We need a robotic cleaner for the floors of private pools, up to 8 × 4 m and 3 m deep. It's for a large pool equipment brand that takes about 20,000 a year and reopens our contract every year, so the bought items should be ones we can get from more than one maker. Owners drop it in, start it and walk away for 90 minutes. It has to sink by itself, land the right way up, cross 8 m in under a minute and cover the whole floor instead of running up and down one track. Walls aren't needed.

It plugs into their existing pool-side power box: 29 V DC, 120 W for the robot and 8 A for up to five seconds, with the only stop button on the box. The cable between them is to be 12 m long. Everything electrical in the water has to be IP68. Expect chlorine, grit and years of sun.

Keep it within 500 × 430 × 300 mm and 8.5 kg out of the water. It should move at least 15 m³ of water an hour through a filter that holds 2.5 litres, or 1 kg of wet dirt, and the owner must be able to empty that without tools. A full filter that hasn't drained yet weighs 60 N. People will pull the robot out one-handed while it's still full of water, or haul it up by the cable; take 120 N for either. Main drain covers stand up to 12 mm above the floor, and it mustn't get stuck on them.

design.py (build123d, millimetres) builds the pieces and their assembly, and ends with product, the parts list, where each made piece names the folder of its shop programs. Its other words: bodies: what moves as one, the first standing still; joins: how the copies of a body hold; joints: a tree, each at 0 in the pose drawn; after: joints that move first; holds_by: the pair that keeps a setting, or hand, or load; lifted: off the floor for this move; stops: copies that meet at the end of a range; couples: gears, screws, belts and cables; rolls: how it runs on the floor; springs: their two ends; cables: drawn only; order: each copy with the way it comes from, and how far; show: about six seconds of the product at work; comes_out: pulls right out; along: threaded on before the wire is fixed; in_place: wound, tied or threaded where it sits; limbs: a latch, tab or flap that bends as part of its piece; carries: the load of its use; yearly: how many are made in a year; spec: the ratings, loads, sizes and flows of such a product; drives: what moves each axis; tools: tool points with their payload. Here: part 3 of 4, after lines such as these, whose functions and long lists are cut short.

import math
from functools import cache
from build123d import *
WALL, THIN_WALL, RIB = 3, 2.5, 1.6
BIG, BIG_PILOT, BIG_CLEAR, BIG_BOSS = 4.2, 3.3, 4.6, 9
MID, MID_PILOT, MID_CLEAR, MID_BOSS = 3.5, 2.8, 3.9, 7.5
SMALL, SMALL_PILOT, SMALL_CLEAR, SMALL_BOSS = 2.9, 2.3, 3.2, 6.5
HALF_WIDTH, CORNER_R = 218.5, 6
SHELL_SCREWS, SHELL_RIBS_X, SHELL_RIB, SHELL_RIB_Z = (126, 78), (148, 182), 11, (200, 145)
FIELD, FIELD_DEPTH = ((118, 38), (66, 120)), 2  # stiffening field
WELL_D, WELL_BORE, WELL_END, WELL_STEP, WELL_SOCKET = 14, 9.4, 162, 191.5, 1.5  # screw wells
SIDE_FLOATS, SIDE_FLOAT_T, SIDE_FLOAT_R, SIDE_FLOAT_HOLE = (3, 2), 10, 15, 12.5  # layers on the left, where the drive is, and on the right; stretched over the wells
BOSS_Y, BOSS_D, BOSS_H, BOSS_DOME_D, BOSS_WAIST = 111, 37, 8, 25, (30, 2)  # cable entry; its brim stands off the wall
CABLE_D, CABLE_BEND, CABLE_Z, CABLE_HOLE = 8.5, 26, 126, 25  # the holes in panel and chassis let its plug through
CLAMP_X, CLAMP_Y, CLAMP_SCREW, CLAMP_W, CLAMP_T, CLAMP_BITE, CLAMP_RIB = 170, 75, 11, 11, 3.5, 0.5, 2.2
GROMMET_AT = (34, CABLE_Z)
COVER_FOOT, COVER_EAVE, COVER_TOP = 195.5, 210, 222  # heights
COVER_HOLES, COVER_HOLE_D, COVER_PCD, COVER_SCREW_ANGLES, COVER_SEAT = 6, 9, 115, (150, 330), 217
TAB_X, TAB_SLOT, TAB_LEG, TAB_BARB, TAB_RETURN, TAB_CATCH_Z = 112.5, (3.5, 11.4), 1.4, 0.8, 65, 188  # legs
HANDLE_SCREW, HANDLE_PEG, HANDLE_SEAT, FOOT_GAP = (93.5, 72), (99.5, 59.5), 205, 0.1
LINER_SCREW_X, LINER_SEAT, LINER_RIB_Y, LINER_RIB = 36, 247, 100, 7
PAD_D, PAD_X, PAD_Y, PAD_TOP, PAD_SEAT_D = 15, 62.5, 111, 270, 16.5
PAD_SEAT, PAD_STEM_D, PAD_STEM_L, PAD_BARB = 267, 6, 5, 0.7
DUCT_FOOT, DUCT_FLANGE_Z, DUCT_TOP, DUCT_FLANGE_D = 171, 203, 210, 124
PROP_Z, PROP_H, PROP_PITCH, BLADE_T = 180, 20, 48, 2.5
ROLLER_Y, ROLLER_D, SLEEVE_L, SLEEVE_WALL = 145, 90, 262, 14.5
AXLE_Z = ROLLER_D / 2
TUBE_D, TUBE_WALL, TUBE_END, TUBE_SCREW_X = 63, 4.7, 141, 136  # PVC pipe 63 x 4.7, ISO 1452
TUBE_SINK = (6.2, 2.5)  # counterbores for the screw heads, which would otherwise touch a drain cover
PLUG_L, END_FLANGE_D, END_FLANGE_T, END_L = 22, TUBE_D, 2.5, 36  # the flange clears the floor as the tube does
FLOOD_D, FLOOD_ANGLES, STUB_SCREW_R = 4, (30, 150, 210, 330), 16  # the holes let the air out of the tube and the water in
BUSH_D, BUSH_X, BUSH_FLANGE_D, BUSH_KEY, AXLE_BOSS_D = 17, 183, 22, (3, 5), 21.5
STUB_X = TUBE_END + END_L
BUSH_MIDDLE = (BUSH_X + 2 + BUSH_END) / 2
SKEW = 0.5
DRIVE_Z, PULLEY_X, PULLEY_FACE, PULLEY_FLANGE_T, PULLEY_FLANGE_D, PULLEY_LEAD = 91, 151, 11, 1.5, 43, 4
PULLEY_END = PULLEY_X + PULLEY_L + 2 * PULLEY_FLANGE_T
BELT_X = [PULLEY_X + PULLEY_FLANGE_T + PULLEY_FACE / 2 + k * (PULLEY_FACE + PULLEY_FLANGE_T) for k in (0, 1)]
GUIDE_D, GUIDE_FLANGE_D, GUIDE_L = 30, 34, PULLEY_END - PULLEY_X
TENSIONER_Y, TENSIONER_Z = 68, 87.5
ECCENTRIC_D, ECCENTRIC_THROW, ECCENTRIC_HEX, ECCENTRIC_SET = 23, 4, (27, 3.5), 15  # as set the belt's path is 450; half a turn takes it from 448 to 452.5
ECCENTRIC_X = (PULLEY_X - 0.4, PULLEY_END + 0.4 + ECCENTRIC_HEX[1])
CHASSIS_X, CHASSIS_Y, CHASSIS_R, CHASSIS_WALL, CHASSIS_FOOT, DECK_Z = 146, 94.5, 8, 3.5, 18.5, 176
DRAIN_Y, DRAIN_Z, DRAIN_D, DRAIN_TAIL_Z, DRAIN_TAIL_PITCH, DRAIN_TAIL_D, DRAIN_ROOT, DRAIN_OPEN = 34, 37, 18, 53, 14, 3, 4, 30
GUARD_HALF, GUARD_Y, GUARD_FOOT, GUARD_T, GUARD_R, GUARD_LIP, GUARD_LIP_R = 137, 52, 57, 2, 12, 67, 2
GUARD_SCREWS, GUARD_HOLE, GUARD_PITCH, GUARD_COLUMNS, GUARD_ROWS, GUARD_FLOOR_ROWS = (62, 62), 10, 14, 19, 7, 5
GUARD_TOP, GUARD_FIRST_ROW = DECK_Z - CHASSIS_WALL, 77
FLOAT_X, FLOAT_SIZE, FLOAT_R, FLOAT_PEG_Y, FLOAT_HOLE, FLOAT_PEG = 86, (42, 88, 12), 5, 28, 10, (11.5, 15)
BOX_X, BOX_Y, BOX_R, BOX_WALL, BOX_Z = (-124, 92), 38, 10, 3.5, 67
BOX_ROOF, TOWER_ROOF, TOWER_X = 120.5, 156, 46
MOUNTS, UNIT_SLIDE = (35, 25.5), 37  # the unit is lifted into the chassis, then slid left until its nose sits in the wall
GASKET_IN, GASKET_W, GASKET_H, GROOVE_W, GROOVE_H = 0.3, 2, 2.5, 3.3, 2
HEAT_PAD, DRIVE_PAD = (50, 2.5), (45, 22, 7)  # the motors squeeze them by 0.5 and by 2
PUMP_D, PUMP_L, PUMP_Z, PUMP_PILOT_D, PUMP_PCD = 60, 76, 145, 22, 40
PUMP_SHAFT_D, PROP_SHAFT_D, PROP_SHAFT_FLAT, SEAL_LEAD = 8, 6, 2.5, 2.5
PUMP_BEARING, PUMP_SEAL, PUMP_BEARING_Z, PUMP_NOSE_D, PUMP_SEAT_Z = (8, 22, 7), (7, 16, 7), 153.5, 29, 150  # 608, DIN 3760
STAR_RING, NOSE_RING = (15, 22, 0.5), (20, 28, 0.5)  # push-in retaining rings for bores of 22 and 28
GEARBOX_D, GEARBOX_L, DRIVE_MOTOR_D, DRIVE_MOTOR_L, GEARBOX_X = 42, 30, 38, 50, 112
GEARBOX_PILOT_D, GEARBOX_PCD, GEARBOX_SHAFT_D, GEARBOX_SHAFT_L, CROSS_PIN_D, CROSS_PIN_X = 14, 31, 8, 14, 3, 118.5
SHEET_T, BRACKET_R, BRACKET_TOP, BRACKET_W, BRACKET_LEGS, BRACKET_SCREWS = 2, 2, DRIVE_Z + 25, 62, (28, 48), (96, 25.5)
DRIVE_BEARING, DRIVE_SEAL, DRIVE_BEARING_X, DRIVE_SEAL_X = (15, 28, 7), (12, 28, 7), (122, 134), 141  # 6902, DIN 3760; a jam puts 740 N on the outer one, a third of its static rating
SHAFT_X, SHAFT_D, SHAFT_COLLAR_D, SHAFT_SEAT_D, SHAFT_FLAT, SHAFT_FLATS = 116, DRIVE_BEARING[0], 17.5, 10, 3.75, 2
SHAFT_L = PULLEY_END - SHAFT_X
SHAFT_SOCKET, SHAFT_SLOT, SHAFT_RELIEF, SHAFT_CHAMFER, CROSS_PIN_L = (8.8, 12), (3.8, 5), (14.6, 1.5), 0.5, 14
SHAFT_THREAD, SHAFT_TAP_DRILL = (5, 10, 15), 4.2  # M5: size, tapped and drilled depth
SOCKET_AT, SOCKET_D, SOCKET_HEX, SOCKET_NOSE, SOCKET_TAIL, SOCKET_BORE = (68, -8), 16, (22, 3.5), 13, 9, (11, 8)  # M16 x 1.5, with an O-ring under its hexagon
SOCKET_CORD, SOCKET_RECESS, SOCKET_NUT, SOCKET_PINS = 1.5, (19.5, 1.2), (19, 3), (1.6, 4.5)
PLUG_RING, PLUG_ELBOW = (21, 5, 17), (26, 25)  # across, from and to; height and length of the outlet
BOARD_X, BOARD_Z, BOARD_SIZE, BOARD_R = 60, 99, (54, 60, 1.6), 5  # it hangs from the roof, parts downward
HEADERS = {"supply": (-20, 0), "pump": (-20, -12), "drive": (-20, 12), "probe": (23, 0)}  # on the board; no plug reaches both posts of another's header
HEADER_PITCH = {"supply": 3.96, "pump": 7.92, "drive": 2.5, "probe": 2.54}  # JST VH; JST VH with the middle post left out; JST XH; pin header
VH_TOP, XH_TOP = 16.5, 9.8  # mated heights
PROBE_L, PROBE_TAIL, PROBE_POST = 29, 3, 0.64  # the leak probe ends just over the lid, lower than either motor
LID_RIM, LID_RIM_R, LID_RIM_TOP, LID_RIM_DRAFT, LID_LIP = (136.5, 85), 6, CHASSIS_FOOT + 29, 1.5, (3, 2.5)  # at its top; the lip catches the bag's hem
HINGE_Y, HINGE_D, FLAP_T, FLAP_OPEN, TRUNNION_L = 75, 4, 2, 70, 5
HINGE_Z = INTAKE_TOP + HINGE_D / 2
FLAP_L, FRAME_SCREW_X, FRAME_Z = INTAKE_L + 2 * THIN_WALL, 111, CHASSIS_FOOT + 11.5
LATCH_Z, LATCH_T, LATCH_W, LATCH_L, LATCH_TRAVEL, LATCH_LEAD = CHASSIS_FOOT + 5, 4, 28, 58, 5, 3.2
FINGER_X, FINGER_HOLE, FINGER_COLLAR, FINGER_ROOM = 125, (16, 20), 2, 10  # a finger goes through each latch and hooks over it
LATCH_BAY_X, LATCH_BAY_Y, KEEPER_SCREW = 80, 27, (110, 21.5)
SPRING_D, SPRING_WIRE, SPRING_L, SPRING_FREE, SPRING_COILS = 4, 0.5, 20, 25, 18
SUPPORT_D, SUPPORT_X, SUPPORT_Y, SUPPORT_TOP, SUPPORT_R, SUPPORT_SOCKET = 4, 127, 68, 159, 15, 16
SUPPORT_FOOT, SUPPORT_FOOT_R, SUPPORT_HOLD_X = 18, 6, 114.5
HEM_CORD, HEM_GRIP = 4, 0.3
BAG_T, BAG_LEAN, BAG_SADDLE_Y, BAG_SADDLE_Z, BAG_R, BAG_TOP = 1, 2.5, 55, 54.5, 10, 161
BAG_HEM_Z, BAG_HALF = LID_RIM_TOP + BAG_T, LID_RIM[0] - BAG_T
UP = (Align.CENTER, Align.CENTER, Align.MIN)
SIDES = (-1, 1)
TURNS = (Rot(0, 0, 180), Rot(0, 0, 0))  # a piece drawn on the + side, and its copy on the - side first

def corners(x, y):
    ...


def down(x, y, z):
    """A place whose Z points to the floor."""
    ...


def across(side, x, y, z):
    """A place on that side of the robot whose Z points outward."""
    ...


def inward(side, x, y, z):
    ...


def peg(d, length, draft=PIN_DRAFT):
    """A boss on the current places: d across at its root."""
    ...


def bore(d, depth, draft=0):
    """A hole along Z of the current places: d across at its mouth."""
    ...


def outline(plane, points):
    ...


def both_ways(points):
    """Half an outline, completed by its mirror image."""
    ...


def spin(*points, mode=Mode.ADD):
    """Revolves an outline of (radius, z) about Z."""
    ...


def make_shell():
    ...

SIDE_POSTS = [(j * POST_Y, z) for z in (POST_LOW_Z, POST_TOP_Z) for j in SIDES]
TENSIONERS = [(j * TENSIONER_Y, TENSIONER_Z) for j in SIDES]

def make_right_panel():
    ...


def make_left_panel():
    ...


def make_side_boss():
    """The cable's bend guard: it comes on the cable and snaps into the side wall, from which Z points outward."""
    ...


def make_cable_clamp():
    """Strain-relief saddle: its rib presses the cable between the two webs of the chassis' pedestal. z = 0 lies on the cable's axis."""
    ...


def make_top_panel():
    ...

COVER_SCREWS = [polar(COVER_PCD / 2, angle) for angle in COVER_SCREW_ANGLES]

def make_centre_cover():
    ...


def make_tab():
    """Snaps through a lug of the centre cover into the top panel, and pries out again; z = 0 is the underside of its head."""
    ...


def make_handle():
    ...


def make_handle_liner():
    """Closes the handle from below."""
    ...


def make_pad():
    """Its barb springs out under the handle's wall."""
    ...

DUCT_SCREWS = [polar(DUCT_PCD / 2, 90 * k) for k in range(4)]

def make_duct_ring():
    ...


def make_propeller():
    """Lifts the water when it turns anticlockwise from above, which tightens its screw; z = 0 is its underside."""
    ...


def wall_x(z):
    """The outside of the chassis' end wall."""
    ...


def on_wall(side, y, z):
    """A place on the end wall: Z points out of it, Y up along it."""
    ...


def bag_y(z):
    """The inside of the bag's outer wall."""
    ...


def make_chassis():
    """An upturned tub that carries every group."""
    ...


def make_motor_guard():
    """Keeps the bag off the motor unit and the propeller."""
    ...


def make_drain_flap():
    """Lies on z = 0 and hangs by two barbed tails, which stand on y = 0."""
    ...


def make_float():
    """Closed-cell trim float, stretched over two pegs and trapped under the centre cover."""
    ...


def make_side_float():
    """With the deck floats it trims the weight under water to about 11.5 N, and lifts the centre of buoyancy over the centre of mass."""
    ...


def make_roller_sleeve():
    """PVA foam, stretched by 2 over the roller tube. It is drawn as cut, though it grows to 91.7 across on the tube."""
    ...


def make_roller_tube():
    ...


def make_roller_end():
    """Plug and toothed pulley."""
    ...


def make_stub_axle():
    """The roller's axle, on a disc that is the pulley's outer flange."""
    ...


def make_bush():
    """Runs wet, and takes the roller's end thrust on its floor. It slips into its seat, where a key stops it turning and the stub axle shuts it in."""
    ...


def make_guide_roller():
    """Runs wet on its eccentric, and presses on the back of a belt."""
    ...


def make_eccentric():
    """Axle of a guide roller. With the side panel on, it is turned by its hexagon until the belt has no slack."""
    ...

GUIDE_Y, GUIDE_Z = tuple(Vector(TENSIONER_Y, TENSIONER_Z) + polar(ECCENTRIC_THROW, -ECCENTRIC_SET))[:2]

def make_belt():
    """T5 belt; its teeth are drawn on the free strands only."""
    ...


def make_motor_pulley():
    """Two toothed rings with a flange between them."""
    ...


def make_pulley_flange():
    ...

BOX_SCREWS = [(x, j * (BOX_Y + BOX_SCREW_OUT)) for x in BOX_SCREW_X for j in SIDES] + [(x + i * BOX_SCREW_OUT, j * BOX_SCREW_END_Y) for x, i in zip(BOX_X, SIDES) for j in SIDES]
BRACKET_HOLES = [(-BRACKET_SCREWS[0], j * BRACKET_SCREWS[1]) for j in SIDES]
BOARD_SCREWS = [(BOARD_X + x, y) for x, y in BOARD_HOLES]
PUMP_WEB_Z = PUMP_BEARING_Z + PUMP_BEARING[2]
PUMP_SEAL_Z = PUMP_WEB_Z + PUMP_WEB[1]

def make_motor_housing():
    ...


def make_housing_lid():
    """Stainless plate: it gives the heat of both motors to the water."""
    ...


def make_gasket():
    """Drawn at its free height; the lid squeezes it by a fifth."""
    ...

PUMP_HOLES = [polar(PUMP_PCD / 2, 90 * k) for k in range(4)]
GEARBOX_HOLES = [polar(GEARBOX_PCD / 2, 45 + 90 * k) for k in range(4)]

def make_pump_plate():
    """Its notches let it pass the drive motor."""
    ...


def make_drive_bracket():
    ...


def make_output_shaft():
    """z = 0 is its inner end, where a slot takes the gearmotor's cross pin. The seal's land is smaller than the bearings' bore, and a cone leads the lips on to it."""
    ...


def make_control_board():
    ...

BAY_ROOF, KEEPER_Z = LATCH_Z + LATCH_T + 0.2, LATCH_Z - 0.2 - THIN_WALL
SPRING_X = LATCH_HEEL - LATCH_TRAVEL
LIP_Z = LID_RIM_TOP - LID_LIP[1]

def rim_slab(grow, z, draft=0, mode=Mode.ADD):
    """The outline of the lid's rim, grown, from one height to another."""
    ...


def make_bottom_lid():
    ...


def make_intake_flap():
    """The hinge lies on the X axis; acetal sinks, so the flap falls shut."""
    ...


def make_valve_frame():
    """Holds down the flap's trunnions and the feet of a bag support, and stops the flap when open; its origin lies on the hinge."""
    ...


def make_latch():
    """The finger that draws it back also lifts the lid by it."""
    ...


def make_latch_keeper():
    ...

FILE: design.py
def make_latch_spring():
    with BuildPart() as spring:
        Cylinder(SPRING_D / 2, SPRING_L, align=UP)
        bore(SPRING_D - 2 * SPRING_WIRE, SPRING_L)
    return spring.part


def make_bag_support():
    """A hoop with two feet that turn inward, under the valve frame."""
    low = CHASSIS_FOOT + SUPPORT_D / 2
    with BuildPart() as hoop:
        with BuildLine(Plane.XZ) as path:
            FilletPolyline(*both_ways([(SUPPORT_X - SUPPORT_FOOT, low), (SUPPORT_X, low), (SUPPORT_X, SUPPORT_TOP)]), radius=[SUPPORT_FOOT_R, SUPPORT_R, SUPPORT_R, SUPPORT_FOOT_R])
        with BuildSketch(Plane.YZ.offset(SUPPORT_X - SUPPORT_FOOT)), Locations((0, low)):
            Circle(SUPPORT_D / 2)
        sweep(path=path.wire())
    return hoop.part


def bag_corners(grow=0):
    """Half the inside of the bag, from the hem over one lobe to the saddle under the guard."""
    side = [(bag_y(z) + grow, z) for z in (BAG_HEM_Z, BAG_TOP + grow)]
    return [*side, (BAG_SADDLE_Y - grow, BAG_TOP + grow), (BAG_SADDLE_Y - grow, BAG_SADDLE_Z + grow)]


def bag_section(grow):
    with BuildSketch(Plane.YZ) as section:
        Polygon(*both_ways(bag_corners(grow)), align=None)
        fillet(section.vertices().group_by(Axis.Y)[-1], BAG_R + grow)
        fillet(section.vertices().filter_by(lambda v: abs(v.Y - BAG_SADDLE_Z - grow) < 0.01), BAG_R + BAG_T - grow)
    return section.sketch


def make_bag_band():
    """The bag's long panel. Its seams are stitched edge to edge under a binding, which is left off."""
    with BuildPart() as cloth:
        extrude(bag_section(BAG_T), amount=BAG_HALF, both=True)
        extrude(bag_section(0), amount=BAG_HALF, both=True, mode=Mode.SUBTRACT)
    return cloth.part


def make_bag_end():
    with BuildPart() as cloth:
        extrude(bag_section(BAG_T), amount=BAG_T / 2, both=True)
    return cloth.part


def make_bag_hem():
    """Elastic piping, sewn round the bag's mouth. Its cord draws in under the rim's lip, and with the lid shut it is too thick for the 2.5 gap between lip and chassis."""
    lip, cord = LID_LIP[0], HEM_CORD / 2
    with BuildPart() as hem:
        rim_slab(lip + BAG_T - HEM_GRIP, (BAG_HEM_Z, LIP_Z - HEM_CORD))
        chamfer(hem.faces().sort_by(Axis.Z)[0].edges(), cord / 2)
        rim_slab(-2 * BAG_T - 1, (BAG_HEM_Z, LID_RIM_TOP), mode=Mode.SUBTRACT)
        rim_slab(lip, (LID_RIM_TOP, LIP_Z), mode=Mode.SUBTRACT)
        rim_slab(-HEM_GRIP / 2, (LIP_Z, LIP_Z - HEM_CORD), mode=Mode.SUBTRACT)
    return hem.part


# ---------------------------------------------------------------- bought parts


def pan_screw(d, length, head, high, point):
    with BuildPart() as screw:
        spin((0, -length), (d / 2 - point[0], -length), (d / 2, point[1] - length), (d / 2, 0), (head / 2, 0), (head / 2, 0.55 * high), (0.44 * head, 0.8 * high), (0.32 * head, high), (0, high))
        with Locations((0, 0, high)), PolarLocations(0, 2, 0, 180):
            Box(0.55 * head, 0.12 * head, high, mode=Mode.SUBTRACT)
    return screw.part


def make_tapping_screw(d, length):
    return pan_screw(d, length, 1.9 * d, 0.83 * d, (0.4 * d, 0.8 * d))


def make_machine_screw(d, length):
    head, high = {3: (5.6, 2.4), 4: (8, 3.1), 5: (9.5, 3.7)}[d]  # ISO 7045
    return pan_screw(d, length, head, high, (0.11 * d, 0.12 * d))


def make_ring(inside, outside, width):
    with BuildPart() as ring:
        Cylinder(outside / 2, width, align=UP)
        bore(inside, width)
    return ring.part


def make_bearing(size, parting):
    """Inner and outer ring."""
    return make_ring(size[0], parting, size[2]), make_ring(parting + 0.4, size[1], size[2])


def make_shaft_seal(size):
    """Two lips, drawn a little into the shaft; the rubber case is a little over its bore."""
    lip, case, width = size[0] / 2 - 0.2, size[1] / 2 + 0.12, size[2]
    heel = max(3.2, case - lip - 4)
    lips = [(1.2, 1), (1.2, 0.85), (0, 0.77), (0, 0.68), (1, 0.57), (1, 0.45), (0, 0.35), (0, 0.25), (heel, 0.1)]  # off the shaft, and share of the width
    with BuildPart() as seal:
        spin((lip + heel, 0), (case - 0.4, 0), (case, 0.6), (case, width - 0.6), (case - 0.4, width), *((lip + off, share * width) for off, share in lips))
    return seal.part


def make_star_ring(inside, outside, thick):
    """Its six teeth are drawn sprung into the bore."""
    with BuildPart() as ring:
        with BuildSketch():
            Circle(outside / 2)
            with PolarLocations(outside / 2, 6):
                Rectangle(3.5, 5, mode=Mode.SUBTRACT)
            Circle(inside / 2, mode=Mode.SUBTRACT)
        extrude(amount=thick)
    return ring.part


PUMP_LEAD_EXIT = (-19, 24, -68)  # a block on the case; the leads leave its top
DRIVE_LEAD_EXIT = (DRIVE_MOTOR_D / 2 + 1.5, 0, 7 - GEARBOX_L - DRIVE_MOTOR_L)


def make_pump_motor():
    """z = 0 is its mounting face. The shaft's rear end lies open, for the ram of a press."""
    with BuildPart() as case:
        spin((0, -PUMP_L), (PUMP_D / 2 - 2, -PUMP_L), (PUMP_D / 2, 2 - PUMP_L), (PUMP_D / 2, -1), (PUMP_D / 2 - 1, 0), (PUMP_PILOT_D / 2, 0), (PUMP_PILOT_D / 2, SHEET_T), (0, SHEET_T))
        with Locations(PUMP_LEAD_EXIT):
            Box(9, 9, 7, align=UP)
        with Locations(down(0, 0, SHEET_T)):
            bore(PUMP_SHAFT_D + 0.1, PUMP_L + SHEET_T)
        with Locations([down(x, y, 0) for x, y in PUMP_HOLES]):
            bore(4, 8)
    return case.part


PROP_SHAFT_L = PROP_H - 5.5


def make_pump_rotor():
    """The seal's land is smaller than the bearing's bore, and a cone leads the lips on to it; the propeller seats on the shaft's end."""
    shoulder, foot, r, land, tip = PROP_Z - PUMP_Z - 0.5, 6.2 - PUMP_L, PUMP_SHAFT_D / 2, PUMP_SEAL[0] / 2, PROP_SHAFT_D / 2
    step, end = PUMP_WEB_Z - PUMP_Z, PROP_Z - PUMP_Z + PROP_SHAFT_L
    with BuildPart() as rotor:
        spin((0, foot), (r, foot), (r, step - 0.5), (land, step + 0.5), (land, shoulder - SEAL_LEAD), (tip, shoulder), (tip, end - 0.4), (tip - 0.4, end), (0, end))
        with Locations((PROP_SHAFT_FLAT, 0, shoulder)):
            Box(4, 8, PROP_H, align=(Align.MIN, Align.CENTER, Align.MIN), mode=Mode.SUBTRACT)
        with Locations(down(0, 0, end)):
            bore(3, 9)
    return rotor.part


def make_drive_motor():
    """z = 0 is the gearbox's face."""
    back, can, gears, spigot = -GEARBOX_L - DRIVE_MOTOR_L, DRIVE_MOTOR_D / 2, GEARBOX_D / 2, GEARBOX_PILOT_D / 2
    with BuildPart() as case:
        spin((0, back), (can - 1.5, back), (can, back + 1.5), (can, -GEARBOX_L), (gears, -GEARBOX_L), (gears, -0.5), (gears - 0.5, 0), (spigot, 0), (spigot, SHEET_T), (0, SHEET_T))
        with Locations(DRIVE_LEAD_EXIT):
            Box(6, 9, 9)
        with Locations(down(0, 0, SHEET_T)):
            bore(GEARBOX_SHAFT_D + 0.1, 20.2)
        with Locations([down(x, y, 0) for x, y in GEARBOX_HOLES]):
            bore(3, 8)
    return case.part


def make_drive_rotor():
    with BuildPart() as shaft:
        r = GEARBOX_SHAFT_D / 2
        spin((0, -18), (r, -18), (r, GEARBOX_SHAFT_L - 0.5), (r - 0.5, GEARBOX_SHAFT_L), (0, GEARBOX_SHAFT_L))
        with Locations((0, 0, CROSS_PIN_X - GEARBOX_X)):
            Cylinder(CROSS_PIN_D / 2, 2 * GEARBOX_SHAFT_D, rotation=(90, 0, 0), mode=Mode.SUBTRACT)
    return shaft.part


def make_cross_pin():
    """Slotted spring pin, ISO 8752, drawn as fitted."""
    with BuildPart() as pin:
        Cylinder(CROSS_PIN_D / 2, CROSS_PIN_L, align=UP)
        chamfer(pin.edges().filter_by(GeomType.CIRCLE), 0.3)
        bore(CROSS_PIN_D - 1.2, CROSS_PIN_L)
        Box(CROSS_PIN_D, 0.3, CROSS_PIN_L, align=(Align.MIN, Align.CENTER, Align.MIN), mode=Mode.SUBTRACT)
    return pin.part


def make_heat_pad():
    """Drawn at its free thickness."""
    with BuildPart() as pad:
        Cylinder(HEAT_PAD[0] / 2, HEAT_PAD[1], align=UP)
    return pad.part


def make_drive_pad():
    """Drawn at its free thickness."""
    with BuildPart() as pad:
        Box(*DRIVE_PAD, align=UP)
    return pad.part


def make_cable_socket():
    """Two-pole socket, potted behind its pins; z = 0 lies on the housing's roof. Its nose has 9.5 of free thread for the plug's ring."""
    with BuildPart() as socket:
        with BuildSketch():
            RegularPolygon(SOCKET_HEX[0] / 2, 6, major_radius=False)
        extrude(amount=SOCKET_HEX[1])
        spin((0, -SOCKET_TAIL), (SOCKET_D / 2, -SOCKET_TAIL), (SOCKET_D / 2, SOCKET_NOSE), (0, SOCKET_NOSE))
        with Locations(down(0, 0, SOCKET_NOSE)):
            bore(*SOCKET_BORE)
        with Locations((0, 0, SOCKET_NOSE - SOCKET_BORE[1])), GridLocations(SOCKET_PINS[1], 0, 2, 1):
            Cylinder(SOCKET_PINS[0] / 2, SOCKET_BORE[1] - 2, align=UP)
    return socket.part


def make_socket_seal():
    with BuildPart() as ring:
        Torus((SOCKET_D + SOCKET_CORD) / 2, SOCKET_CORD / 2)
    return ring.part


def make_socket_nut():
    with BuildPart() as nut:
        with BuildSketch():
            RegularPolygon(SOCKET_NUT[0] / 2, 6, major_radius=False)
            Circle(SOCKET_D / 2, mode=Mode.SUBTRACT)
        extrude(amount=SOCKET_NUT[1])
    return nut.part


def make_cable_plug():
    """Elbow plug, moulded on to the floating cable; its key and face seal are left off."""
    (high, length), nose, collar, tip = PLUG_ELBOW, SOCKET_BORE[0] / 2 - 0.1, SOCKET_D / 2 - 0.8, SOCKET_NOSE - SOCKET_BORE[1] + 0.5
    with BuildPart() as plug:
        spin((0, tip), (nose, tip), (nose, SOCKET_NOSE), (collar, SOCKET_NOSE), (collar, SOCKET_NOSE + 2), (nose, SOCKET_NOSE + 2), (nose, PLUG_RING[2] + 1),
             (collar, PLUG_RING[2] + 1), (collar, high + collar - 2), (collar - 2, high + collar), (0, high + collar))
        with Locations(Pos(0, 0, high) * Rot(-90, 0, 0)):
            peg(CABLE_D + 4.5, length, 2)
        with Locations((0, 0, tip)), GridLocations(SOCKET_PINS[1], 0, 2, 1):
            bore(SOCKET_PINS[0], SOCKET_BORE[1] - 1)
    return plug.part


def make_plug_ring():
    """Screws on to the socket, and draws the plug down by its collar."""
    (d, low, high), neck = PLUG_RING, SOCKET_BORE[0] / 2 + 0.1
    with BuildPart() as ring:
        spin((SOCKET_D / 2, low), (d / 2, low), (d / 2, high), (neck, high), (neck, SOCKET_NOSE + 2), (SOCKET_D / 2, SOCKET_NOSE + 2))
        with Locations((0, 0, low)), PolarLocations(d / 2 + 0.3, 12):
            bore(2, high - low)
    return ring.part


def make_grommet():
    """Slit, so that it goes round the fitted cable; the slit is drawn shut."""
    r = CABLE_HOLE / 2
    with BuildPart() as grommet:
        spin((CABLE_D / 2, 2), (CABLE_D / 2, -CHASSIS_WALL - 2), (r, -CHASSIS_WALL - 2), (r + 0.8, -CHASSIS_WALL - 0.8), (r + 0.8, -CHASSIS_WALL),
             (r, -CHASSIS_WALL), (r, 0), (r + 2, 0), (r + 2, 1), (r, 2))
    return grommet.part


def make_header(pitch):
    """JST B2P-VH or B2P3-VH: wafer, two posts and the locking ramp."""
    with BuildPart() as header:
        Box(pitch + 3.9, 8.5, 3.2, align=UP)
        with Locations((0, 3.7, 0)):
            Box(pitch + 1.5, 1.1, 9.4, align=UP)
        with Locations((0, 4.25, 7.4)):
            Box(pitch + 1.5, 1, 2, align=UP)
        with Locations((0, 0, -3.7)), GridLocations(pitch, 0, 2, 1):
            Box(1.14, 1.14, 14.6, align=UP)
    return header.part


def make_plug(pitch):
    """JST VHR-2N or VHR-3N, drawn on its header."""
    with BuildPart() as plug:
        with Locations((0, -0.6, 3.2)):
            Box(pitch + 3.9, 7.3, VH_TOP - 3.2, align=UP)
        extrude(outline(Plane.YZ, [(3, 12), (3, 10), (4.9, 10), (4.9, 7.3), (4.35, 7.3), (4.35, 6.8), (4.9, 5.8), (5.8, 5.8), (5.8, 12)]), amount=2, both=True)
        with GridLocations(pitch, 0, 2, 1):
            Box(1.14, 1.14, 11.5, align=UP, mode=Mode.SUBTRACT)
    return plug.part


def make_small_header():
    """JST B2B-XH-A: a shroud round two posts, with a window for the plug's catch."""
    with BuildPart() as header:
        with Locations((0, -0.5, 0)):
            Box(7.4, 5.75, 7, align=UP)
        with Locations((0, -0.5, 2)):
            Box(5.9, 4.3, 5, align=UP, mode=Mode.SUBTRACT)
        with Locations((0, 2, 3)):
            Box(3.4, 1.5, 2.1, align=UP, mode=Mode.SUBTRACT)
        with Locations((0, 0, -3.4)), GridLocations(HEADER_PITCH["drive"], 0, 2, 1):
            Box(0.64, 0.64, 9.4, align=UP)
    return header.part


def make_small_plug():
    """JST XHP-2, drawn on its header."""
    with BuildPart() as plug:
        with Locations((0, -0.5, 2)):
            Box(5.7, 4.1, XH_TOP - 2, align=UP)
        with Locations((0, -0.5, XH_TOP - 0.8)):
            Box(7.3, 5.7, 0.8, align=UP)
        extrude(outline(Plane.YZ, [(1.5, 3.5), (2, 4.6), (2, 5), (1.5, 5)]), amount=1.5, both=True)
        with GridLocations(HEADER_PITCH["drive"], 0, 2, 1):
            Box(0.64, 0.64, 6.5, align=UP, mode=Mode.SUBTRACT)
    return plug.part


def make_leak_probe():
    """Pin header with two long posts, left bare of the board's coat: water on the housing's lid bridges their tips."""
    pitch = HEADER_PITCH["probe"]
    with BuildPart() as probe:
        Box(2 * pitch, pitch, pitch, align=UP)
        with Locations((0, 0, -PROBE_TAIL)), GridLocations(pitch, 0, 2, 1):
            Box(PROBE_POST, PROBE_POST, PROBE_TAIL + PROBE_L, align=UP)
    return probe.part


# ---------------------------------------------------------------- assembly

ENDS = corners(1, ROLLER_Y)  # side and y of the four roller ends: left front, left rear, right front, right rear
BOARD_FACE = BOARD_Z - BOARD_SIZE[2]
HEADER_PLACES = {name: down(BOARD_X, 0, BOARD_FACE) * Pos(x, y) * Rot(0, 0, -90) for name, (x, y) in HEADERS.items()}
SOCKET_PLACE = Pos(*SOCKET_AT, BOX_ROOF)
CLAMP_PLACE = across(-1, CLAMP_X, CLAMP_Y, CABLE_Z)
PROP_SEAT = PROP_Z + PROP_H - 3

if __name__ == "__main__":
    handle, liner, pad, tab, foam_float, drain_flap = make_handle(), make_handle_liner(), make_pad(), make_tab(), make_float(), make_drain_flap()
    sleeve, tube, roller_end, stub, bush, guide = make_roller_sleeve(), make_roller_tube(), make_roller_end(), make_stub_axle(), make_bush(), make_guide_roller()
    eccentric, belt, pulley_flange = make_eccentric(), make_belt(), make_pulley_flange()
    flap, frame, latch, keeper, spring, support, bag_end = make_intake_flap(), make_valve_frame(), make_latch(), make_latch_keeper(), make_latch_spring(), make_bag_support(), make_bag_end()
    big_short, big_long, mid_short, mid_long, small, small_long = (make_tapping_screw(*size) for size in ((BIG, 13), (BIG, 19), (MID, 13), (MID, 16), (SMALL, 9.5), (SMALL, 13)))
    side_float = make_side_float()
    m3, m4 = make_machine_screw(3, 8), make_machine_screw(4, 8)
    pump_inner, pump_outer = make_bearing(PUMP_BEARING, 12.5)
    drive_inner, drive_outer = make_bearing(DRIVE_BEARING, 19.2)
    assembly = Compound(children=[
        make_chassis(),  # Chassis-1
        make_shell(),  # Shell-1
        make_left_panel(),  # Left panel-1
        make_right_panel(),  # Right panel-1
        make_top_panel(),  # Top panel-1
        *[turn * handle for turn in TURNS],  # Handle
        *[turn * liner for turn in TURNS],  # Handle liner
        *[Pos(x, y, PAD_SEAT) * pad for y, x in corners(PAD_Y, PAD_X)],  # Pad
        make_centre_cover(),  # Centre cover-1
        *[turn * Pos(TAB_X, 0, COVER_FOOT + THIN_WALL) * tab for turn in TURNS],  # Tab
        make_duct_ring(),  # Duct ring-1
        across(-1, HALF_WIDTH, BOSS_Y, CABLE_Z) * make_side_boss(),  # Side boss-1
        CLAMP_PLACE * make_cable_clamp(),  # Cable clamp-1
        on_wall(-1, *GROMMET_AT) * make_grommet(),  # Grommet-1
        *[on_wall(side, y, DRAIN_TAIL_Z) * drain_flap for side, y in corners(1, DRAIN_Y)],  # Drain flap
        *[Pos(i * FLOAT_X, 0, DECK_Z) * foam_float for i in SIDES],  # Float
        *[Rot(0, 0, -90 * side) * Pos(0, HALF_WIDTH - THIN_WALL - FIELD_DEPTH - k * SIDE_FLOAT_T, 0) * Rot(90, 0, 0) * side_float for side, layers in zip(SIDES, SIDE_FLOATS) for k in range(layers)],  # Side float
        make_motor_guard(),  # Motor guard-1
        make_motor_housing(),  # Motor housing-1
        make_housing_lid(),  # Housing lid-1
        Pos(0, 0, BOX_Z + GROOVE_H - GASKET_H) * make_gasket(),  # Gasket-1
        Pos(0, 0, PUMP_Z) * make_pump_plate(),  # Pump plate-1
        Pos(0, 0, PUMP_Z) * make_pump_motor(),  # Pump motor-1
        Pos(0, 0, PUMP_Z) * make_pump_rotor(),  # Pump rotor-1
        Pos(0, 0, PUMP_BEARING_Z) * pump_inner,  # Pump bearing inner-1
        Pos(0, 0, PUMP_BEARING_Z) * pump_outer,  # Pump bearing outer-1
        Pos(0, 0, PUMP_SEAL_Z) * make_shaft_seal(PUMP_SEAL),  # Pump seal-1
        down(0, 0, PUMP_BEARING_Z) * make_star_ring(*STAR_RING),  # Star ring-1
        Pos(0, 0, BOX_Z) * make_heat_pad(),  # Heat pad-1
        Pos(GEARBOX_L + DRIVE_MOTOR_L / 2 - GEARBOX_X, 0, BOX_Z) * make_drive_pad(),  # Drive pad-1
        Pos(0, 0, PROP_Z) * make_propeller(),  # Propeller-1
        Pos(0, 0, PROP_SEAT) * make_ring(3.2, 7, 0.5),  # Propeller washer-1
        Pos(0, 0, PROP_SEAT + 0.5) * make_machine_screw(3, 10),  # Propeller screw-1
        make_drive_bracket(),  # Drive bracket-1
        across(-1, GEARBOX_X, 0, DRIVE_Z) * make_drive_motor(),  # Drive motor-1
        across(-1, GEARBOX_X, 0, DRIVE_Z) * make_drive_rotor(),  # Drive rotor-1
        Pos(-CROSS_PIN_X, -CROSS_PIN_L / 2, DRIVE_Z) * Rot(-90, 0, 0) * make_cross_pin(),  # Cross pin-1
        across(-1, SHAFT_X, 0, DRIVE_Z) * make_output_shaft(),  # Output shaft-1
        *[across(-1, x, 0, DRIVE_Z) * drive_inner for x in DRIVE_BEARING_X],  # Drive bearing inner
        *[across(-1, x, 0, DRIVE_Z) * drive_outer for x in DRIVE_BEARING_X],  # Drive bearing outer
        across(-1, DRIVE_SEAL_X, 0, DRIVE_Z) * make_shaft_seal(DRIVE_SEAL),  # Drive seal-1
        across(-1, DRIVE_SEAL_X + DRIVE_SEAL[2], 0, DRIVE_Z) * make_star_ring(*NOSE_RING),  # Nose ring-1
        across(-1, (PULLEY_X + PULLEY_END) / 2, 0, DRIVE_Z) * make_motor_pulley(),  # Motor pulley-1
        *[across(-1, x, 0, DRIVE_Z) * pulley_flange for x in (PULLEY_X, PULLEY_END - PULLEY_FLANGE_T)],  # Pulley flange
        across(-1, PULLEY_END, 0, DRIVE_Z) * make_ring(5.3, 15, 1.2),  # Pulley washer-1
        across(-1, PULLEY_END + 1.2, 0, DRIVE_Z) * make_machine_screw(5, 10),  # Pulley screw-1
        SOCKET_PLACE * make_cable_socket(),  # Cable socket-1
        SOCKET_PLACE * Pos(0, 0, -SOCKET_RECESS[1] / 2) * make_socket_seal(),  # Socket seal-1
        SOCKET_PLACE * Pos(0, 0, -BOX_WALL - SOCKET_NUT[1]) * make_socket_nut(),  # Socket nut-1
        SOCKET_PLACE * make_cable_plug(),  # Cable plug-1
        SOCKET_PLACE * make_plug_ring(),  # Plug ring-1
        down(BOARD_X, 0, BOARD_Z) * make_control_board(),  # Control board-1
        HEADER_PLACES["supply"] * make_header(HEADER_PITCH["supply"]),  # Header-1
        HEADER_PLACES["supply"] * make_plug(HEADER_PITCH["supply"]),  # Plug-1
        HEADER_PLACES["pump"] * make_header(HEADER_PITCH["pump"]),  # Wide header-1
        HEADER_PLACES["pump"] * make_plug(HEADER_PITCH["pump"]),  # Wide plug-1
        HEADER_PLACES["drive"] * make_small_header(),  # Small header-1
        HEADER_PLACES["drive"] * make_small_plug(),  # Small plug-1
        HEADER_PLACES["probe"] * make_leak_probe(),  # Leak probe-1
        *[across(1, 0, j * ROLLER_Y, AXLE_Z) * tube for j in SIDES],  # Roller tube
        *[across(1, 0, j * ROLLER_Y, AXLE_Z) * sleeve for j in SIDES],  # Roller sleeve
        *[across(side, TUBE_END, y, AXLE_Z) * roller_end for side, y in ENDS],  # Roller end
        *[across(side, STUB_X, y, AXLE_Z) * stub for side, y in ENDS],  # Stub axle
        *[across(side, BUSH_X, y, AXLE_Z) * TURNS[side > 0] * bush for side, y in ENDS],  # Bush
        *[across(-1, PULLEY_X, j * GUIDE_Y, GUIDE_Z) * guide for j in SIDES],  # Guide roller
        *[inward(-1, ECCENTRIC_X[1], j * TENSIONER_Y, TENSIONER_Z) * Rot(0, 0, j * (90 - ECCENTRIC_SET)) * eccentric for j in SIDES],  # Eccentric
        *[Pos(-x, 0, 0) * turn * belt for x, turn in zip(BELT_X, TURNS)],  # Belt
        make_bottom_lid(),  # Bottom lid-1
        *[turn * Pos(0, HINGE_Y, HINGE_Z) * flap for turn in TURNS],  # Intake flap
        *[turn * Pos(0, HINGE_Y, HINGE_Z) * frame for turn in TURNS],  # Valve frame
        *[turn * latch for turn in TURNS],  # Latch
        *[turn * keeper for turn in TURNS],  # Latch keeper
        *[across(side, SPRING_X, 0, LATCH_Z + LATCH_T / 2) * spring for side in SIDES],  # Latch spring
        *[Pos(0, j * SUPPORT_Y, 0) * support for j in SIDES],  # Bag support
        make_bag_band(),  # Bag band-1
        *[Pos(i * (BAG_HALF + BAG_T / 2), 0, 0) * bag_end for i in SIDES],  # Bag end
        make_bag_hem(),  # Bag hem-1
        *[down(x, y, GUARD_TOP) * big_short for x, y in corners(*SHELL_SCREWS)],  # Shell screw
        *[Pos(x, y, DECK_Z) * big_short for x, y in corners(*MOUNTS)],  # Mounting screw
        *[across(side, WELL_END + WELL_SOCKET + WALL, y, z) * big_long for side in SIDES for y, z in SIDE_POSTS],  # Panel screw
        *[across(-1, ECCENTRIC_X[1] + WELL_SOCKET + WALL, y, z) * make_tapping_screw(BIG, 32) for y, z in TENSIONERS],  # Tensioner screw
        *[CLAMP_PLACE * Pos(i * CLAMP_SCREW, 0, CLAMP_T) * big_long for i in SIDES],  # Clamp screw
        *[down(x, y, GUARD_TOP) * make_tapping_screw(BIG, 45) for x, y in corners(*HANDLE_SCREW)],  # Handle screw
        *[down(x, y, LINER_SEAT) * mid_short for y, x in corners(PAD_Y, LINER_SCREW_X)],  # Liner screw
        *[Pos(x, y, COVER_SEAT) * mid_short for x, y in COVER_SCREWS],  # Cover screw
        *[Pos(x, y, DUCT_FLANGE_Z + THIN_WALL) * mid_short for x, y in DUCT_SCREWS],  # Duct screw
        *[down(x, y, GUARD_TOP - GUARD_T) * mid_short for x, y in corners(*GUARD_SCREWS)],  # Guard screw
        *[down(x, y, BOX_Z - SHEET_T) * mid_short for x, y in BOX_SCREWS],  # Housing screw
        *[down(x, y, PUMP_Z) * mid_short for x, y in corners(*MOUNTS)],  # Plate screw
        *[down(x, y, BRACKET_TOP - SHEET_T) * mid_short for x, y in BRACKET_HOLES],  # Bracket screw
        *[Pos(x, y, PUMP_Z + SHEET_T) * m4 for x, y in PUMP_HOLES],  # Pump screw
        *[across(-1, GEARBOX_X + SHEET_T, y, DRIVE_Z + z) * m3 for z, y in GEARBOX_HOLES],  # Gearbox screw
        *[down(x, y, BOARD_FACE) * small for x, y in BOARD_SCREWS],  # Board screw
        *[Pos(side * TUBE_SCREW_X, y, AXLE_Z) * Rot(angle, 0, 0) * Pos(0, 0, TUBE_D / 2 - TUBE_SINK[1]) * small_long for side, y in ENDS for angle in (0, 180)],  # Tube screw
        *[across(side, STUB_X + END_FLANGE_T, y + j * STUB_SCREW_R, AXLE_Z) * mid_short for side, y in ENDS for j in SIDES],  # Stub screw
        *[Pos(x, y, FRAME_Z + THIN_WALL) * mid_short for y, x in corners(HINGE_Y, FRAME_SCREW_X)],  # Frame screw
        *[down(x, y, KEEPER_Z) * mid_long for x, y in corners(*KEEPER_SCREW)],  # Keeper screw
    ])


# ---------------------------------------------------------------- product

WHITE, BLUE, CREAM, GREY, BLACK = "#f4ecec plastic", "#5c98b6 plastic", "#e8e2d0 plastic", "#b9bcc0 plastic", "#26282a plastic"
ACETAL, STAINLESS = "acetal (POM)", "stainless steel 316"
PUMP_MOTOR = "DC motor 29 V 90 W, 2800 rpm, 0.22 N m, 60 x 76, stainless shaft with a hard-chromed seal land"
DRIVE_MOTOR = "geared DC motor 29 V 28 W, 60:1, 52 rpm, 2.5 N m, 42 x 80"
CABLE_PLUG = "elbow plug M16 IP68, 2-pole, 60 V 10 A, with screw ring, on 12 m of floating cable"
ABOVE, BELOW, LEFT, RIGHT = [0, 0, 1], [0, 0, -1], [-1, 0, 0], [1, 0, 0]


def made(name, material, finish, **more):
    return {name: {"folder": name.lower().replace(" ", "_"), "material": material, "finish": finish, **more}}


def screws(size, *names):
    return {name: {"bought": size, "material": STAINLESS, "finish": "stainless steel"} for name in names}


def tapped(d, pitch, places, z, depth):
    return [{"male": False, "d": d, "pitch": pitch, "from": [x, y, z], "to": [x, y, z - depth]} for x, y in places]


def each(name, *numbers):
    """Copies by their numbers; one number alone counts them."""
    return [f"{name}-{n}" for n in (numbers if len(numbers) > 1 else range(1, numbers[0] + 1))]


def put(copies, way=ABOVE, travel=30, **more):
    return {"put": [copies] if isinstance(copies, str) else copies, "from": way, "travel": travel, **more}


def roller_copies(n):
    fixings = [f"{kind} screw-{2 * end - k}" for kind in ("Tube", "Stub") for end in (n, n + 2) for k in (0, 1)]
    return [f"Roller tube-{n}", f"Roller sleeve-{n}", *each("Roller end", n, n + 2), *each("Stub axle", n, n + 2), *fixings]


def roller_steps(n):
    steps = [{"put": [f"Roller tube-{n}"]}, put(f"Roller sleeve-{n}", RIGHT, 2 * TUBE_END)]
    for end, way in ((n, LEFT), (n + 2, RIGHT)):
        steps += [put(f"Roller end-{end}", way), put(f"Tube screw-{2 * end - 1}", ABOVE, 20), put(f"Tube screw-{2 * end}", BELOW, 20)]
        steps += [put(f"Stub axle-{end}", way, 10), put(each("Stub screw", 2 * end - 1, 2 * end), way, 40)]
    return {"group": f"roller {n}", "steps": steps}


def handle_steps(n):
    pair = 2 * n - 1, 2 * n
    return {"group": f"handle {n}", "steps": [{"put": [f"Handle-{n}"]}, put(f"Handle liner-{n}", BELOW, 60), put(each("Liner screw", *pair), BELOW, 20), put(each("Pad", *pair), ABOVE, 12)]}


def wire(d, colour, *points):
    return {"d": d, "finish": f"{colour} rubber", "through": [["frame", list(at), list(way)] for at, way in points]}


PLUG_X, PLUG_Z, CORE_D = BOARD_X + HEADERS["supply"][0] - 0.6, BOARD_FACE - VH_TOP, 1.8
SMALL_CORE_D, SMALL_PLUG_Z = 1.5, BOARD_FACE - XH_TOP
CORE_LOW, CORE_HIGH, OUTLET_Z = PLUG_Z - 7, BOARD_Z + 6, BOX_ROOF + PLUG_ELBOW[0]
POLES = ((HEADER_PITCH["supply"] / 2, "red"), (-HEADER_PITCH["supply"] / 2, "black"))
CONNECTORS = {"Header-1": "Plug-1", "Wide header-1": "Wide plug-1", "Small header-1": "Small plug-1"}
CHANNEL_Y, CABLE_Y = PUMP_D / 2 + 2, SOCKET_AT[1] + PLUG_ELBOW[1] + CABLE_BEND

product = {
    "name": "Robotic pool cleaner",
    "yearly": 20000,
    "pieces": {
        **made("Chassis", "ABS", CREAM), **made("Shell", "ASA", WHITE), **made("Left panel", "ASA", BLUE), **made("Right panel", "ASA", BLUE),
        **made("Top panel", "ASA", WHITE), **made("Handle", "ASA", WHITE), **made("Handle liner", "ASA", WHITE), **made("Pad", "rubber EPDM", "#6b6b6b rubber"),
        **made("Centre cover", "ASA", WHITE), **made("Tab", ACETAL, "#d3cbcb plastic"), **made("Duct ring", "ASA", "#cfc8c8 plastic"), **made("Propeller", "PP-GF30", "#74777a plastic"),
        **made("Side boss", "TPU", "#1f6c8e plastic"), **made("Cable clamp", "ABS", CREAM),
        **made("Drain flap", "silicone", "#d8dcd8 rubber"), **made("Float", "foam", "white foam"), **made("Side float", "foam", "white foam"),
        **made("Motor guard", "PP", "white plastic"),
        **made("Motor housing", "PBT-GF30", BLACK), **made("Housing lid", STAINLESS, "stainless steel"), **made("Gasket", "rubber NBR", "black rubber"),
        **made("Pump plate", "galvanised steel DX51D", "zinc steel"), **made("Drive bracket", "galvanised steel DX51D", "zinc steel"),
        **made("Output shaft", STAINLESS, "stainless steel", threads=tapped(SHAFT_THREAD[0], 0.8, [(0, 0)], SHAFT_L, SHAFT_THREAD[1])),
        **made("Motor pulley", ACETAL, "white plastic"), **made("Pulley flange", ACETAL, "white plastic"), **made("Control board", "FR4", "green"),
        **made("Roller tube", "PVC", GREY), **made("Roller end", ACETAL, GREY), **made("Stub axle", ACETAL, GREY),
        **made("Roller sleeve", "foam", "#bdbdbd foam"),  # open-cell PVA, which soaks full
        **made("Bush", "HDPE", "white plastic"), **made("Guide roller", ACETAL, "white plastic"), **made("Eccentric", "ABS", GREY),
        **made("Bottom lid", "ABS", GREY), **made("Intake flap", ACETAL, "white plastic"), **made("Valve frame", "ABS", GREY),
        **made("Latch", ACETAL, BLUE), **made("Latch keeper", "ABS", GREY), **made("Latch spring", "stainless steel 304", "stainless steel"),
        **made("Bag support", STAINLESS, "stainless steel"), **made("Bag band", "fabric", "white fabric"), **made("Bag end", "fabric", "white fabric"),
        "Pump motor": {"bought": PUMP_MOTOR, "material": "steel", "finish": "zinc steel", "grams": 960, "threads": tapped(4, 0.7, PUMP_HOLES, 0, 8)},
        "Pump rotor": {"bought": PUMP_MOTOR, "material": STAINLESS, "finish": "stainless steel", "grams": 42, "threads": tapped(3, 0.5, [(0, 0)], PROP_Z - PUMP_Z + PROP_SHAFT_L, 9)},
        "Drive motor": {"bought": DRIVE_MOTOR, "material": "steel", "finish": "zinc steel", "grams": 500, "threads": tapped(3, 0.5, GEARBOX_HOLES, 0, 8)},
        "Drive rotor": {"bought": DRIVE_MOTOR, "material": "steel", "finish": "steel", "grams": 12},
        "Pump bearing inner": {"bought": "BEARING 608"}, "Pump bearing outer": {"bought": "BEARING 608"},
        "Drive bearing inner": {"bought": "BEARING 6902"}, "Drive bearing outer": {"bought": "BEARING 6902"},
        "Pump seal": {"bought": "twin-lip shaft seal 7 x 16 x 7, NBR, greased, pressure type for 1 bar", "material": "rubber NBR", "finish": "black rubber", "grams": 2.5},
        "Drive seal": {"bought": "twin-lip shaft seal 12 x 28 x 7, NBR, greased, pressure type for 1 bar", "material": "rubber NBR", "finish": "black rubber", "grams": 7},
        "Belt": {"bought": "timing belt T5-450, 10 wide, polyurethane with aramid cords", "material": "TPU", "finish": "#d08a2e rubber", "grams": 10},
        "Star ring": {"bought": "push-in retaining ring for a bore of 22, stainless", "material": "stainless spring steel 301", "finish": "stainless steel", "grams": 0.6},
        "Nose ring": {"bought": "push-in retaining ring for a bore of 28, stainless", "material": "stainless spring steel 301", "finish": "stainless steel", "grams": 1},
        "Drive pad": {"bought": "thermal gap pad 45 x 22 x 7, 3 W/mK, self-adhesive", "material": "silicone", "finish": "#8fa3b5 rubber", "grams": 20},
        "Bag hem": {"bought": "elastic piping, 4 mm shock cord in a polyester tape, 800 long and closed to a ring", "material": "fabric", "finish": "white fabric", "grams": 18},
        "Heat pad": {"bought": "thermal gap pad 50 x 2.5, 3 W/mK, self-adhesive", "material": "silicone", "finish": "#8fa3b5 rubber", "grams": 14},
        "Cross pin": {"bought": "spring pin ISO 8752 3 x 14", "material": "spring steel", "finish": "blackened steel", "grams": 0.5},
        "Grommet": {"bought": "slit rubber grommet 8.5 x 25 x 3.5", "material": "rubber EPDM", "finish": "black rubber", "grams": 5},
        "Cable socket": {"bought": "panel socket M16 IP68, 2-pole, 60 V 10 A, potted, with leads", "material": "PA6", "finish": BLACK, "grams": 12,
                         "threads": [{"male": True, "d": SOCKET_D, "pitch": 1.5, "from": [0, 0, a], "to": [0, 0, b]} for a, b in ((0, -SOCKET_TAIL), (SOCKET_HEX[1], SOCKET_NOSE))]},
        "Socket seal": {"bought": "ORING 16x1.5", "material": "rubber NBR", "finish": "black rubber"},
        "Socket nut": {"bought": "lock nut M16 x 1.5, 19 across flats", "material": "brass C360", "finish": "nickel", "grams": 3, "threads": tapped(SOCKET_D, 1.5, [(0, 0)], SOCKET_NUT[1], SOCKET_NUT[1])},
        "Cable plug": {"bought": CABLE_PLUG, "material": "PA6", "finish": BLACK, "grams": 12},  # without its cable
        "Plug ring": {"bought": CABLE_PLUG, "material": "PA6", "finish": BLACK, "grams": 2, "threads": tapped(SOCKET_D, 1.5, [(0, 0)], SOCKET_NOSE + 2, SOCKET_NOSE + 2 - PLUG_RING[1])},
        "Header": {"bought": "JST B2P-VH header, 10 A", "material": "PA6", "finish": "white plastic", "grams": 0.7},
        "Plug": {"bought": "JST VHR-2N plug, 10 A", "material": "PA6", "finish": "white plastic", "grams": 0.8},
        "Wide header": {"bought": "JST B2P3-VH header, 10 A", "material": "PA6", "finish": "white plastic", "grams": 0.9},
        "Wide plug": {"bought": "JST VHR-3N plug, 10 A", "material": "PA6", "finish": "white plastic", "grams": 1.1},
        "Small header": {"bought": "JST B2B-XH-A header, 3 A", "material": "PA6", "finish": "white plastic", "grams": 0.3},
        "Small plug": {"bought": "JST XHP-2 plug, 3 A", "material": "PA6", "finish": "white plastic", "grams": 0.3},
        "Leak probe": {"bought": "pin header 1 x 2, pitch 2.54, 29 high, gold-plated", "material": "brass C260", "finish": "gold", "grams": 0.3},
        **screws("TAPPING 4.2x13", "Shell screw", "Mounting screw"), **screws("TAPPING 4.2x19", "Panel screw", "Clamp screw"),
        **screws("TAPPING 4.2x32", "Tensioner screw"), **screws("TAPPING 4.2x45", "Handle screw"),
        **screws("TAPPING 3.5x13", "Liner screw", "Cover screw", "Duct screw", "Guard screw", "Housing screw", "Plate screw", "Bracket screw", "Stub screw", "Frame screw"),
        **screws("TAPPING 3.5x16", "Keeper screw"), **screws("TAPPING 2.9x9.5", "Board screw"), **screws("TAPPING 2.9x13", "Tube screw"),
        # the machine screws carry a thread-locking patch
        **screws("ISO7045 M4x8", "Pump screw"), **screws("ISO7045 M3x8", "Gearbox screw"),
        **screws("ISO7045 M3x10", "Propeller screw"), **screws("ISO7045 M5x10", "Pulley screw"),
        **screws("ISO7089 M3", "Propeller washer"), **screws("wide washer 5.3 x 15 x 1.2, DIN 9021", "Pulley washer"),
    },
    "bodies": {
        "frame": ["Chassis-1"],
        "pump": ["Pump rotor-1", "Pump bearing inner-1", "Propeller-1", "Propeller washer-1", "Propeller screw-1"],
        "drive": ["Drive rotor-1", "Cross pin-1", "Output shaft-1", *each("Drive bearing inner", 2), "Motor pulley-1", *each("Pulley flange", 2), "Pulley washer-1", "Pulley screw-1"],
        "front roller": roller_copies(1),
        "rear roller": roller_copies(2),
        "rear axle": each("Bush", 2, 4),
        "front guide": ["Guide roller-1"], "rear guide": ["Guide roller-2"],
        "lid": ["Bottom lid-1", *each("Valve frame", 2), *each("Frame screw", 4), *each("Latch keeper", 2), *each("Keeper screw", 4),
                *each("Latch spring", 2), *each("Bag support", 2), "Bag band-1", *each("Bag end", 2), "Bag hem-1"],
        "front flap": ["Intake flap-1"], "rear flap": ["Intake flap-2"], "left latch": ["Latch-1"], "right latch": ["Latch-2"],
    },
    "joins": [
        *([f"Pad-{n}", f"Handle-{(n + 1) // 2}", "snap"] for n in (1, 2, 3, 4)),
        *([f"Side float-{n}", "Left panel-1" if n <= SIDE_FLOATS[0] else "Right panel-1", "press"] for n in range(1, sum(SIDE_FLOATS) + 1)),
        *([flap, "Chassis-1", "snap"] for flap in each("Drain flap", 4)),
        ["Grommet-1", "Chassis-1", "snap"], ["Side boss-1", "Left panel-1", "snap"],
        ["Pump seal-1", "Motor housing-1", "press"], ["Drive seal-1", "Motor housing-1", "press"], ["Pump bearing outer-1", "Motor housing-1", "press"],
        ["Pump bearing inner-1", "Pump rotor-1", "press"],  # a light push fit, so that the motor can be drawn out
        ["Cross pin-1", "Drive rotor-1", "press"], ["Heat pad-1", "Housing lid-1", "glue"], ["Drive pad-1", "Housing lid-1", "glue"],
        *([ring, "Motor housing-1", "press"] for ring in ("Star ring-1", "Nose ring-1")),  # their teeth bite into the bore, and lock the bearings and the drive's seal in
        *(join for n in (1, 2) for join in (
            [f"Drive bearing outer-{n}", "Motor housing-1", "press"], [f"Drive bearing inner-{n}", "Output shaft-1", "press"],
            [f"Tab-{n}", "Top panel-1", "snap"], [f"Float-{n}", "Chassis-1", "press"], [f"Roller sleeve-{n}", f"Roller tube-{n}", "press"],
            [f"Bag end-{n}", "Bag band-1", "sew"], [f"Bag end-{n}", "Bag hem-1", "sew"])),
        ["Bag hem-1", "Bag band-1", "sew"], ["Bag hem-1", "Bottom lid-1", "clamp"],  # the cord is stretched by a tenth, and pulls with about 15 N
        *(join for header, plug in CONNECTORS.items() for join in ([header, "Control board-1", "solder"], [plug, header, "snap"])),
        ["Leak probe-1", "Control board-1", "solder"],
    ],
    "joints": [
        {"name": "pump", "type": "hinge", "on": "frame", "moves": "pump", "at": [0, 0, PUMP_BEARING_Z + PUMP_BEARING[2] / 2], "axis": ABOVE},
        {"name": "drive", "type": "hinge", "on": "frame", "moves": "drive", "at": [-DRIVE_BEARING_X[1], 0, DRIVE_Z], "axis": LEFT},
        {"name": "skew", "type": "hinge", "on": "frame", "moves": "rear axle", "at": [-BUSH_MIDDLE, ROLLER_Y, AXLE_Z], "axis": ABOVE, "range": [-SKEW, SKEW], "holds_by": "load"},
        *({"name": f"{end} roller", "type": "hinge", "on": on, "moves": f"{end} roller", "at": [0, j * ROLLER_Y, AXLE_Z], "axis": LEFT} for j, end, on in ((-1, "front", "frame"), (1, "rear", "rear axle"))),
        *({"name": f"{end} guide", "type": "hinge", "on": "frame", "moves": f"{end} guide", "at": [-PULLEY_X - GUIDE_L / 2, j * GUIDE_Y, GUIDE_Z], "axis": LEFT} for j, end in zip(SIDES, ("front", "rear"))),
        {"name": "lid", "type": "slide", "on": "frame", "moves": "lid", "at": [0, 0, CHASSIS_FOOT], "axis": BELOW, "range": [0, BAG_TOP], "comes_out": True, "lifted": True,
         "after": {"left latch": LATCH_TRAVEL, "right latch": LATCH_TRAVEL}, "holds_by": ["Latch-1", "Chassis-1"]},
        *({"name": f"{end} flap", "type": "hinge", "on": "lid", "moves": f"{end} flap", "at": [0, j * HINGE_Y, HINGE_Z], "axis": [-j, 0, 0], "range": [0, FLAP_OPEN], "holds_by": "load"}
          for j, end in zip(SIDES, ("front", "rear"))),
        *({"name": f"{end} latch", "type": "slide", "on": "lid", "moves": f"{end} latch", "at": [i * FINGER_X, 0, LATCH_Z + LATCH_T / 2], "axis": [-i, 0, 0], "range": [0, LATCH_TRAVEL]}
          for i, end in zip(SIDES, ("left", "right"))),
    ],
    "limbs": [{"name": f"drain {n}", "of": f"Drain flap-{n}", "box": [[-DRAIN_D, -2 * DRAIN_D, -1], [DRAIN_D, -DRAIN_ROOT, 2]],  # sucked shut by the pump, pushed open as the body drains
               "at": [side * wall_x(DRAIN_TAIL_Z - DRAIN_ROOT), y, DRAIN_TAIL_Z - DRAIN_ROOT], "axis": [0, -side, 0], "range": [0, DRAIN_OPEN]} for n, (side, y) in enumerate(corners(1, DRAIN_Y), 1)],
    "stops": [
        {"joint": "lid", "at": 0, "between": ["Bottom lid-1", "Chassis-1"]},
        *({"joint": "skew", "at": j * SKEW, "between": ["Bush-4", "Right panel-1"]} for j in SIDES),
        *({"joint": f"{end} flap", "at": 0, "between": [f"Intake flap-{n}", "Bottom lid-1"]} for n, end in ((1, "front"), (2, "rear"))),
        *({"joint": f"{end} flap", "at": FLAP_OPEN, "between": [f"Intake flap-{n}", f"Valve frame-{n}"]} for n, end in ((1, "front"), (2, "rear"))),
        *({"joint": f"{end} latch", "at": at, "between": [f"Latch-{n}", f"Latch keeper-{n}"]} for n, end in ((1, "left"), (2, "right")) for at in (0, LATCH_TRAVEL)),
    ],
    "couples": [
        *({"follows": f"{end} roller", "drive": "drive", "between": [f"Roller end-{n}", "Motor pulley-1"], "belt": f"Belt-{n}"} for n, end in ((1, "front"), (2, "rear"))),
        *({"follows": f"{end} guide", "drive": "drive", "between": [f"Guide roller-{n}", "Motor pulley-1"], "belt": f"Belt-{n}", "crossed": True} for n, end in ((1, "front"), (2, "rear"))),
    ],
    "rolls": {"along": [0, 1, 0], "wheels": [["front roller", "Roller sleeve-1"], ["rear roller", "Roller sleeve-2"]], "driven_by": "front roller"},
    "springs": [{"copy": f"Latch spring-{n}", "from": ["lid", [i * SPRING_X, 0, LATCH_Z + LATCH_T / 2]], "to": [f"{end} latch", [i * (SPRING_X + SPRING_L), 0, LATCH_Z + LATCH_T / 2]]}
                for n, i, end in ((1, -1, "left"), (2, 1, "right"))],
    "drives": [
        {"joint": "pump", "by": ["Pump motor-1", "Pump rotor-1"], "rated": 0.22, "peak": 0.45, "speed": 2800 * 6},
        {"joint": "drive", "by": ["Drive motor-1", "Drive rotor-1"], "rated": 2.5, "peak": 3.75, "speed": 52 * 6},
    ],
    "tools": [{"on": "Bottom lid-1", "at": [0, 0, CHASSIS_FOOT], "payload_kg": 1}],  # a bag of wet dirt
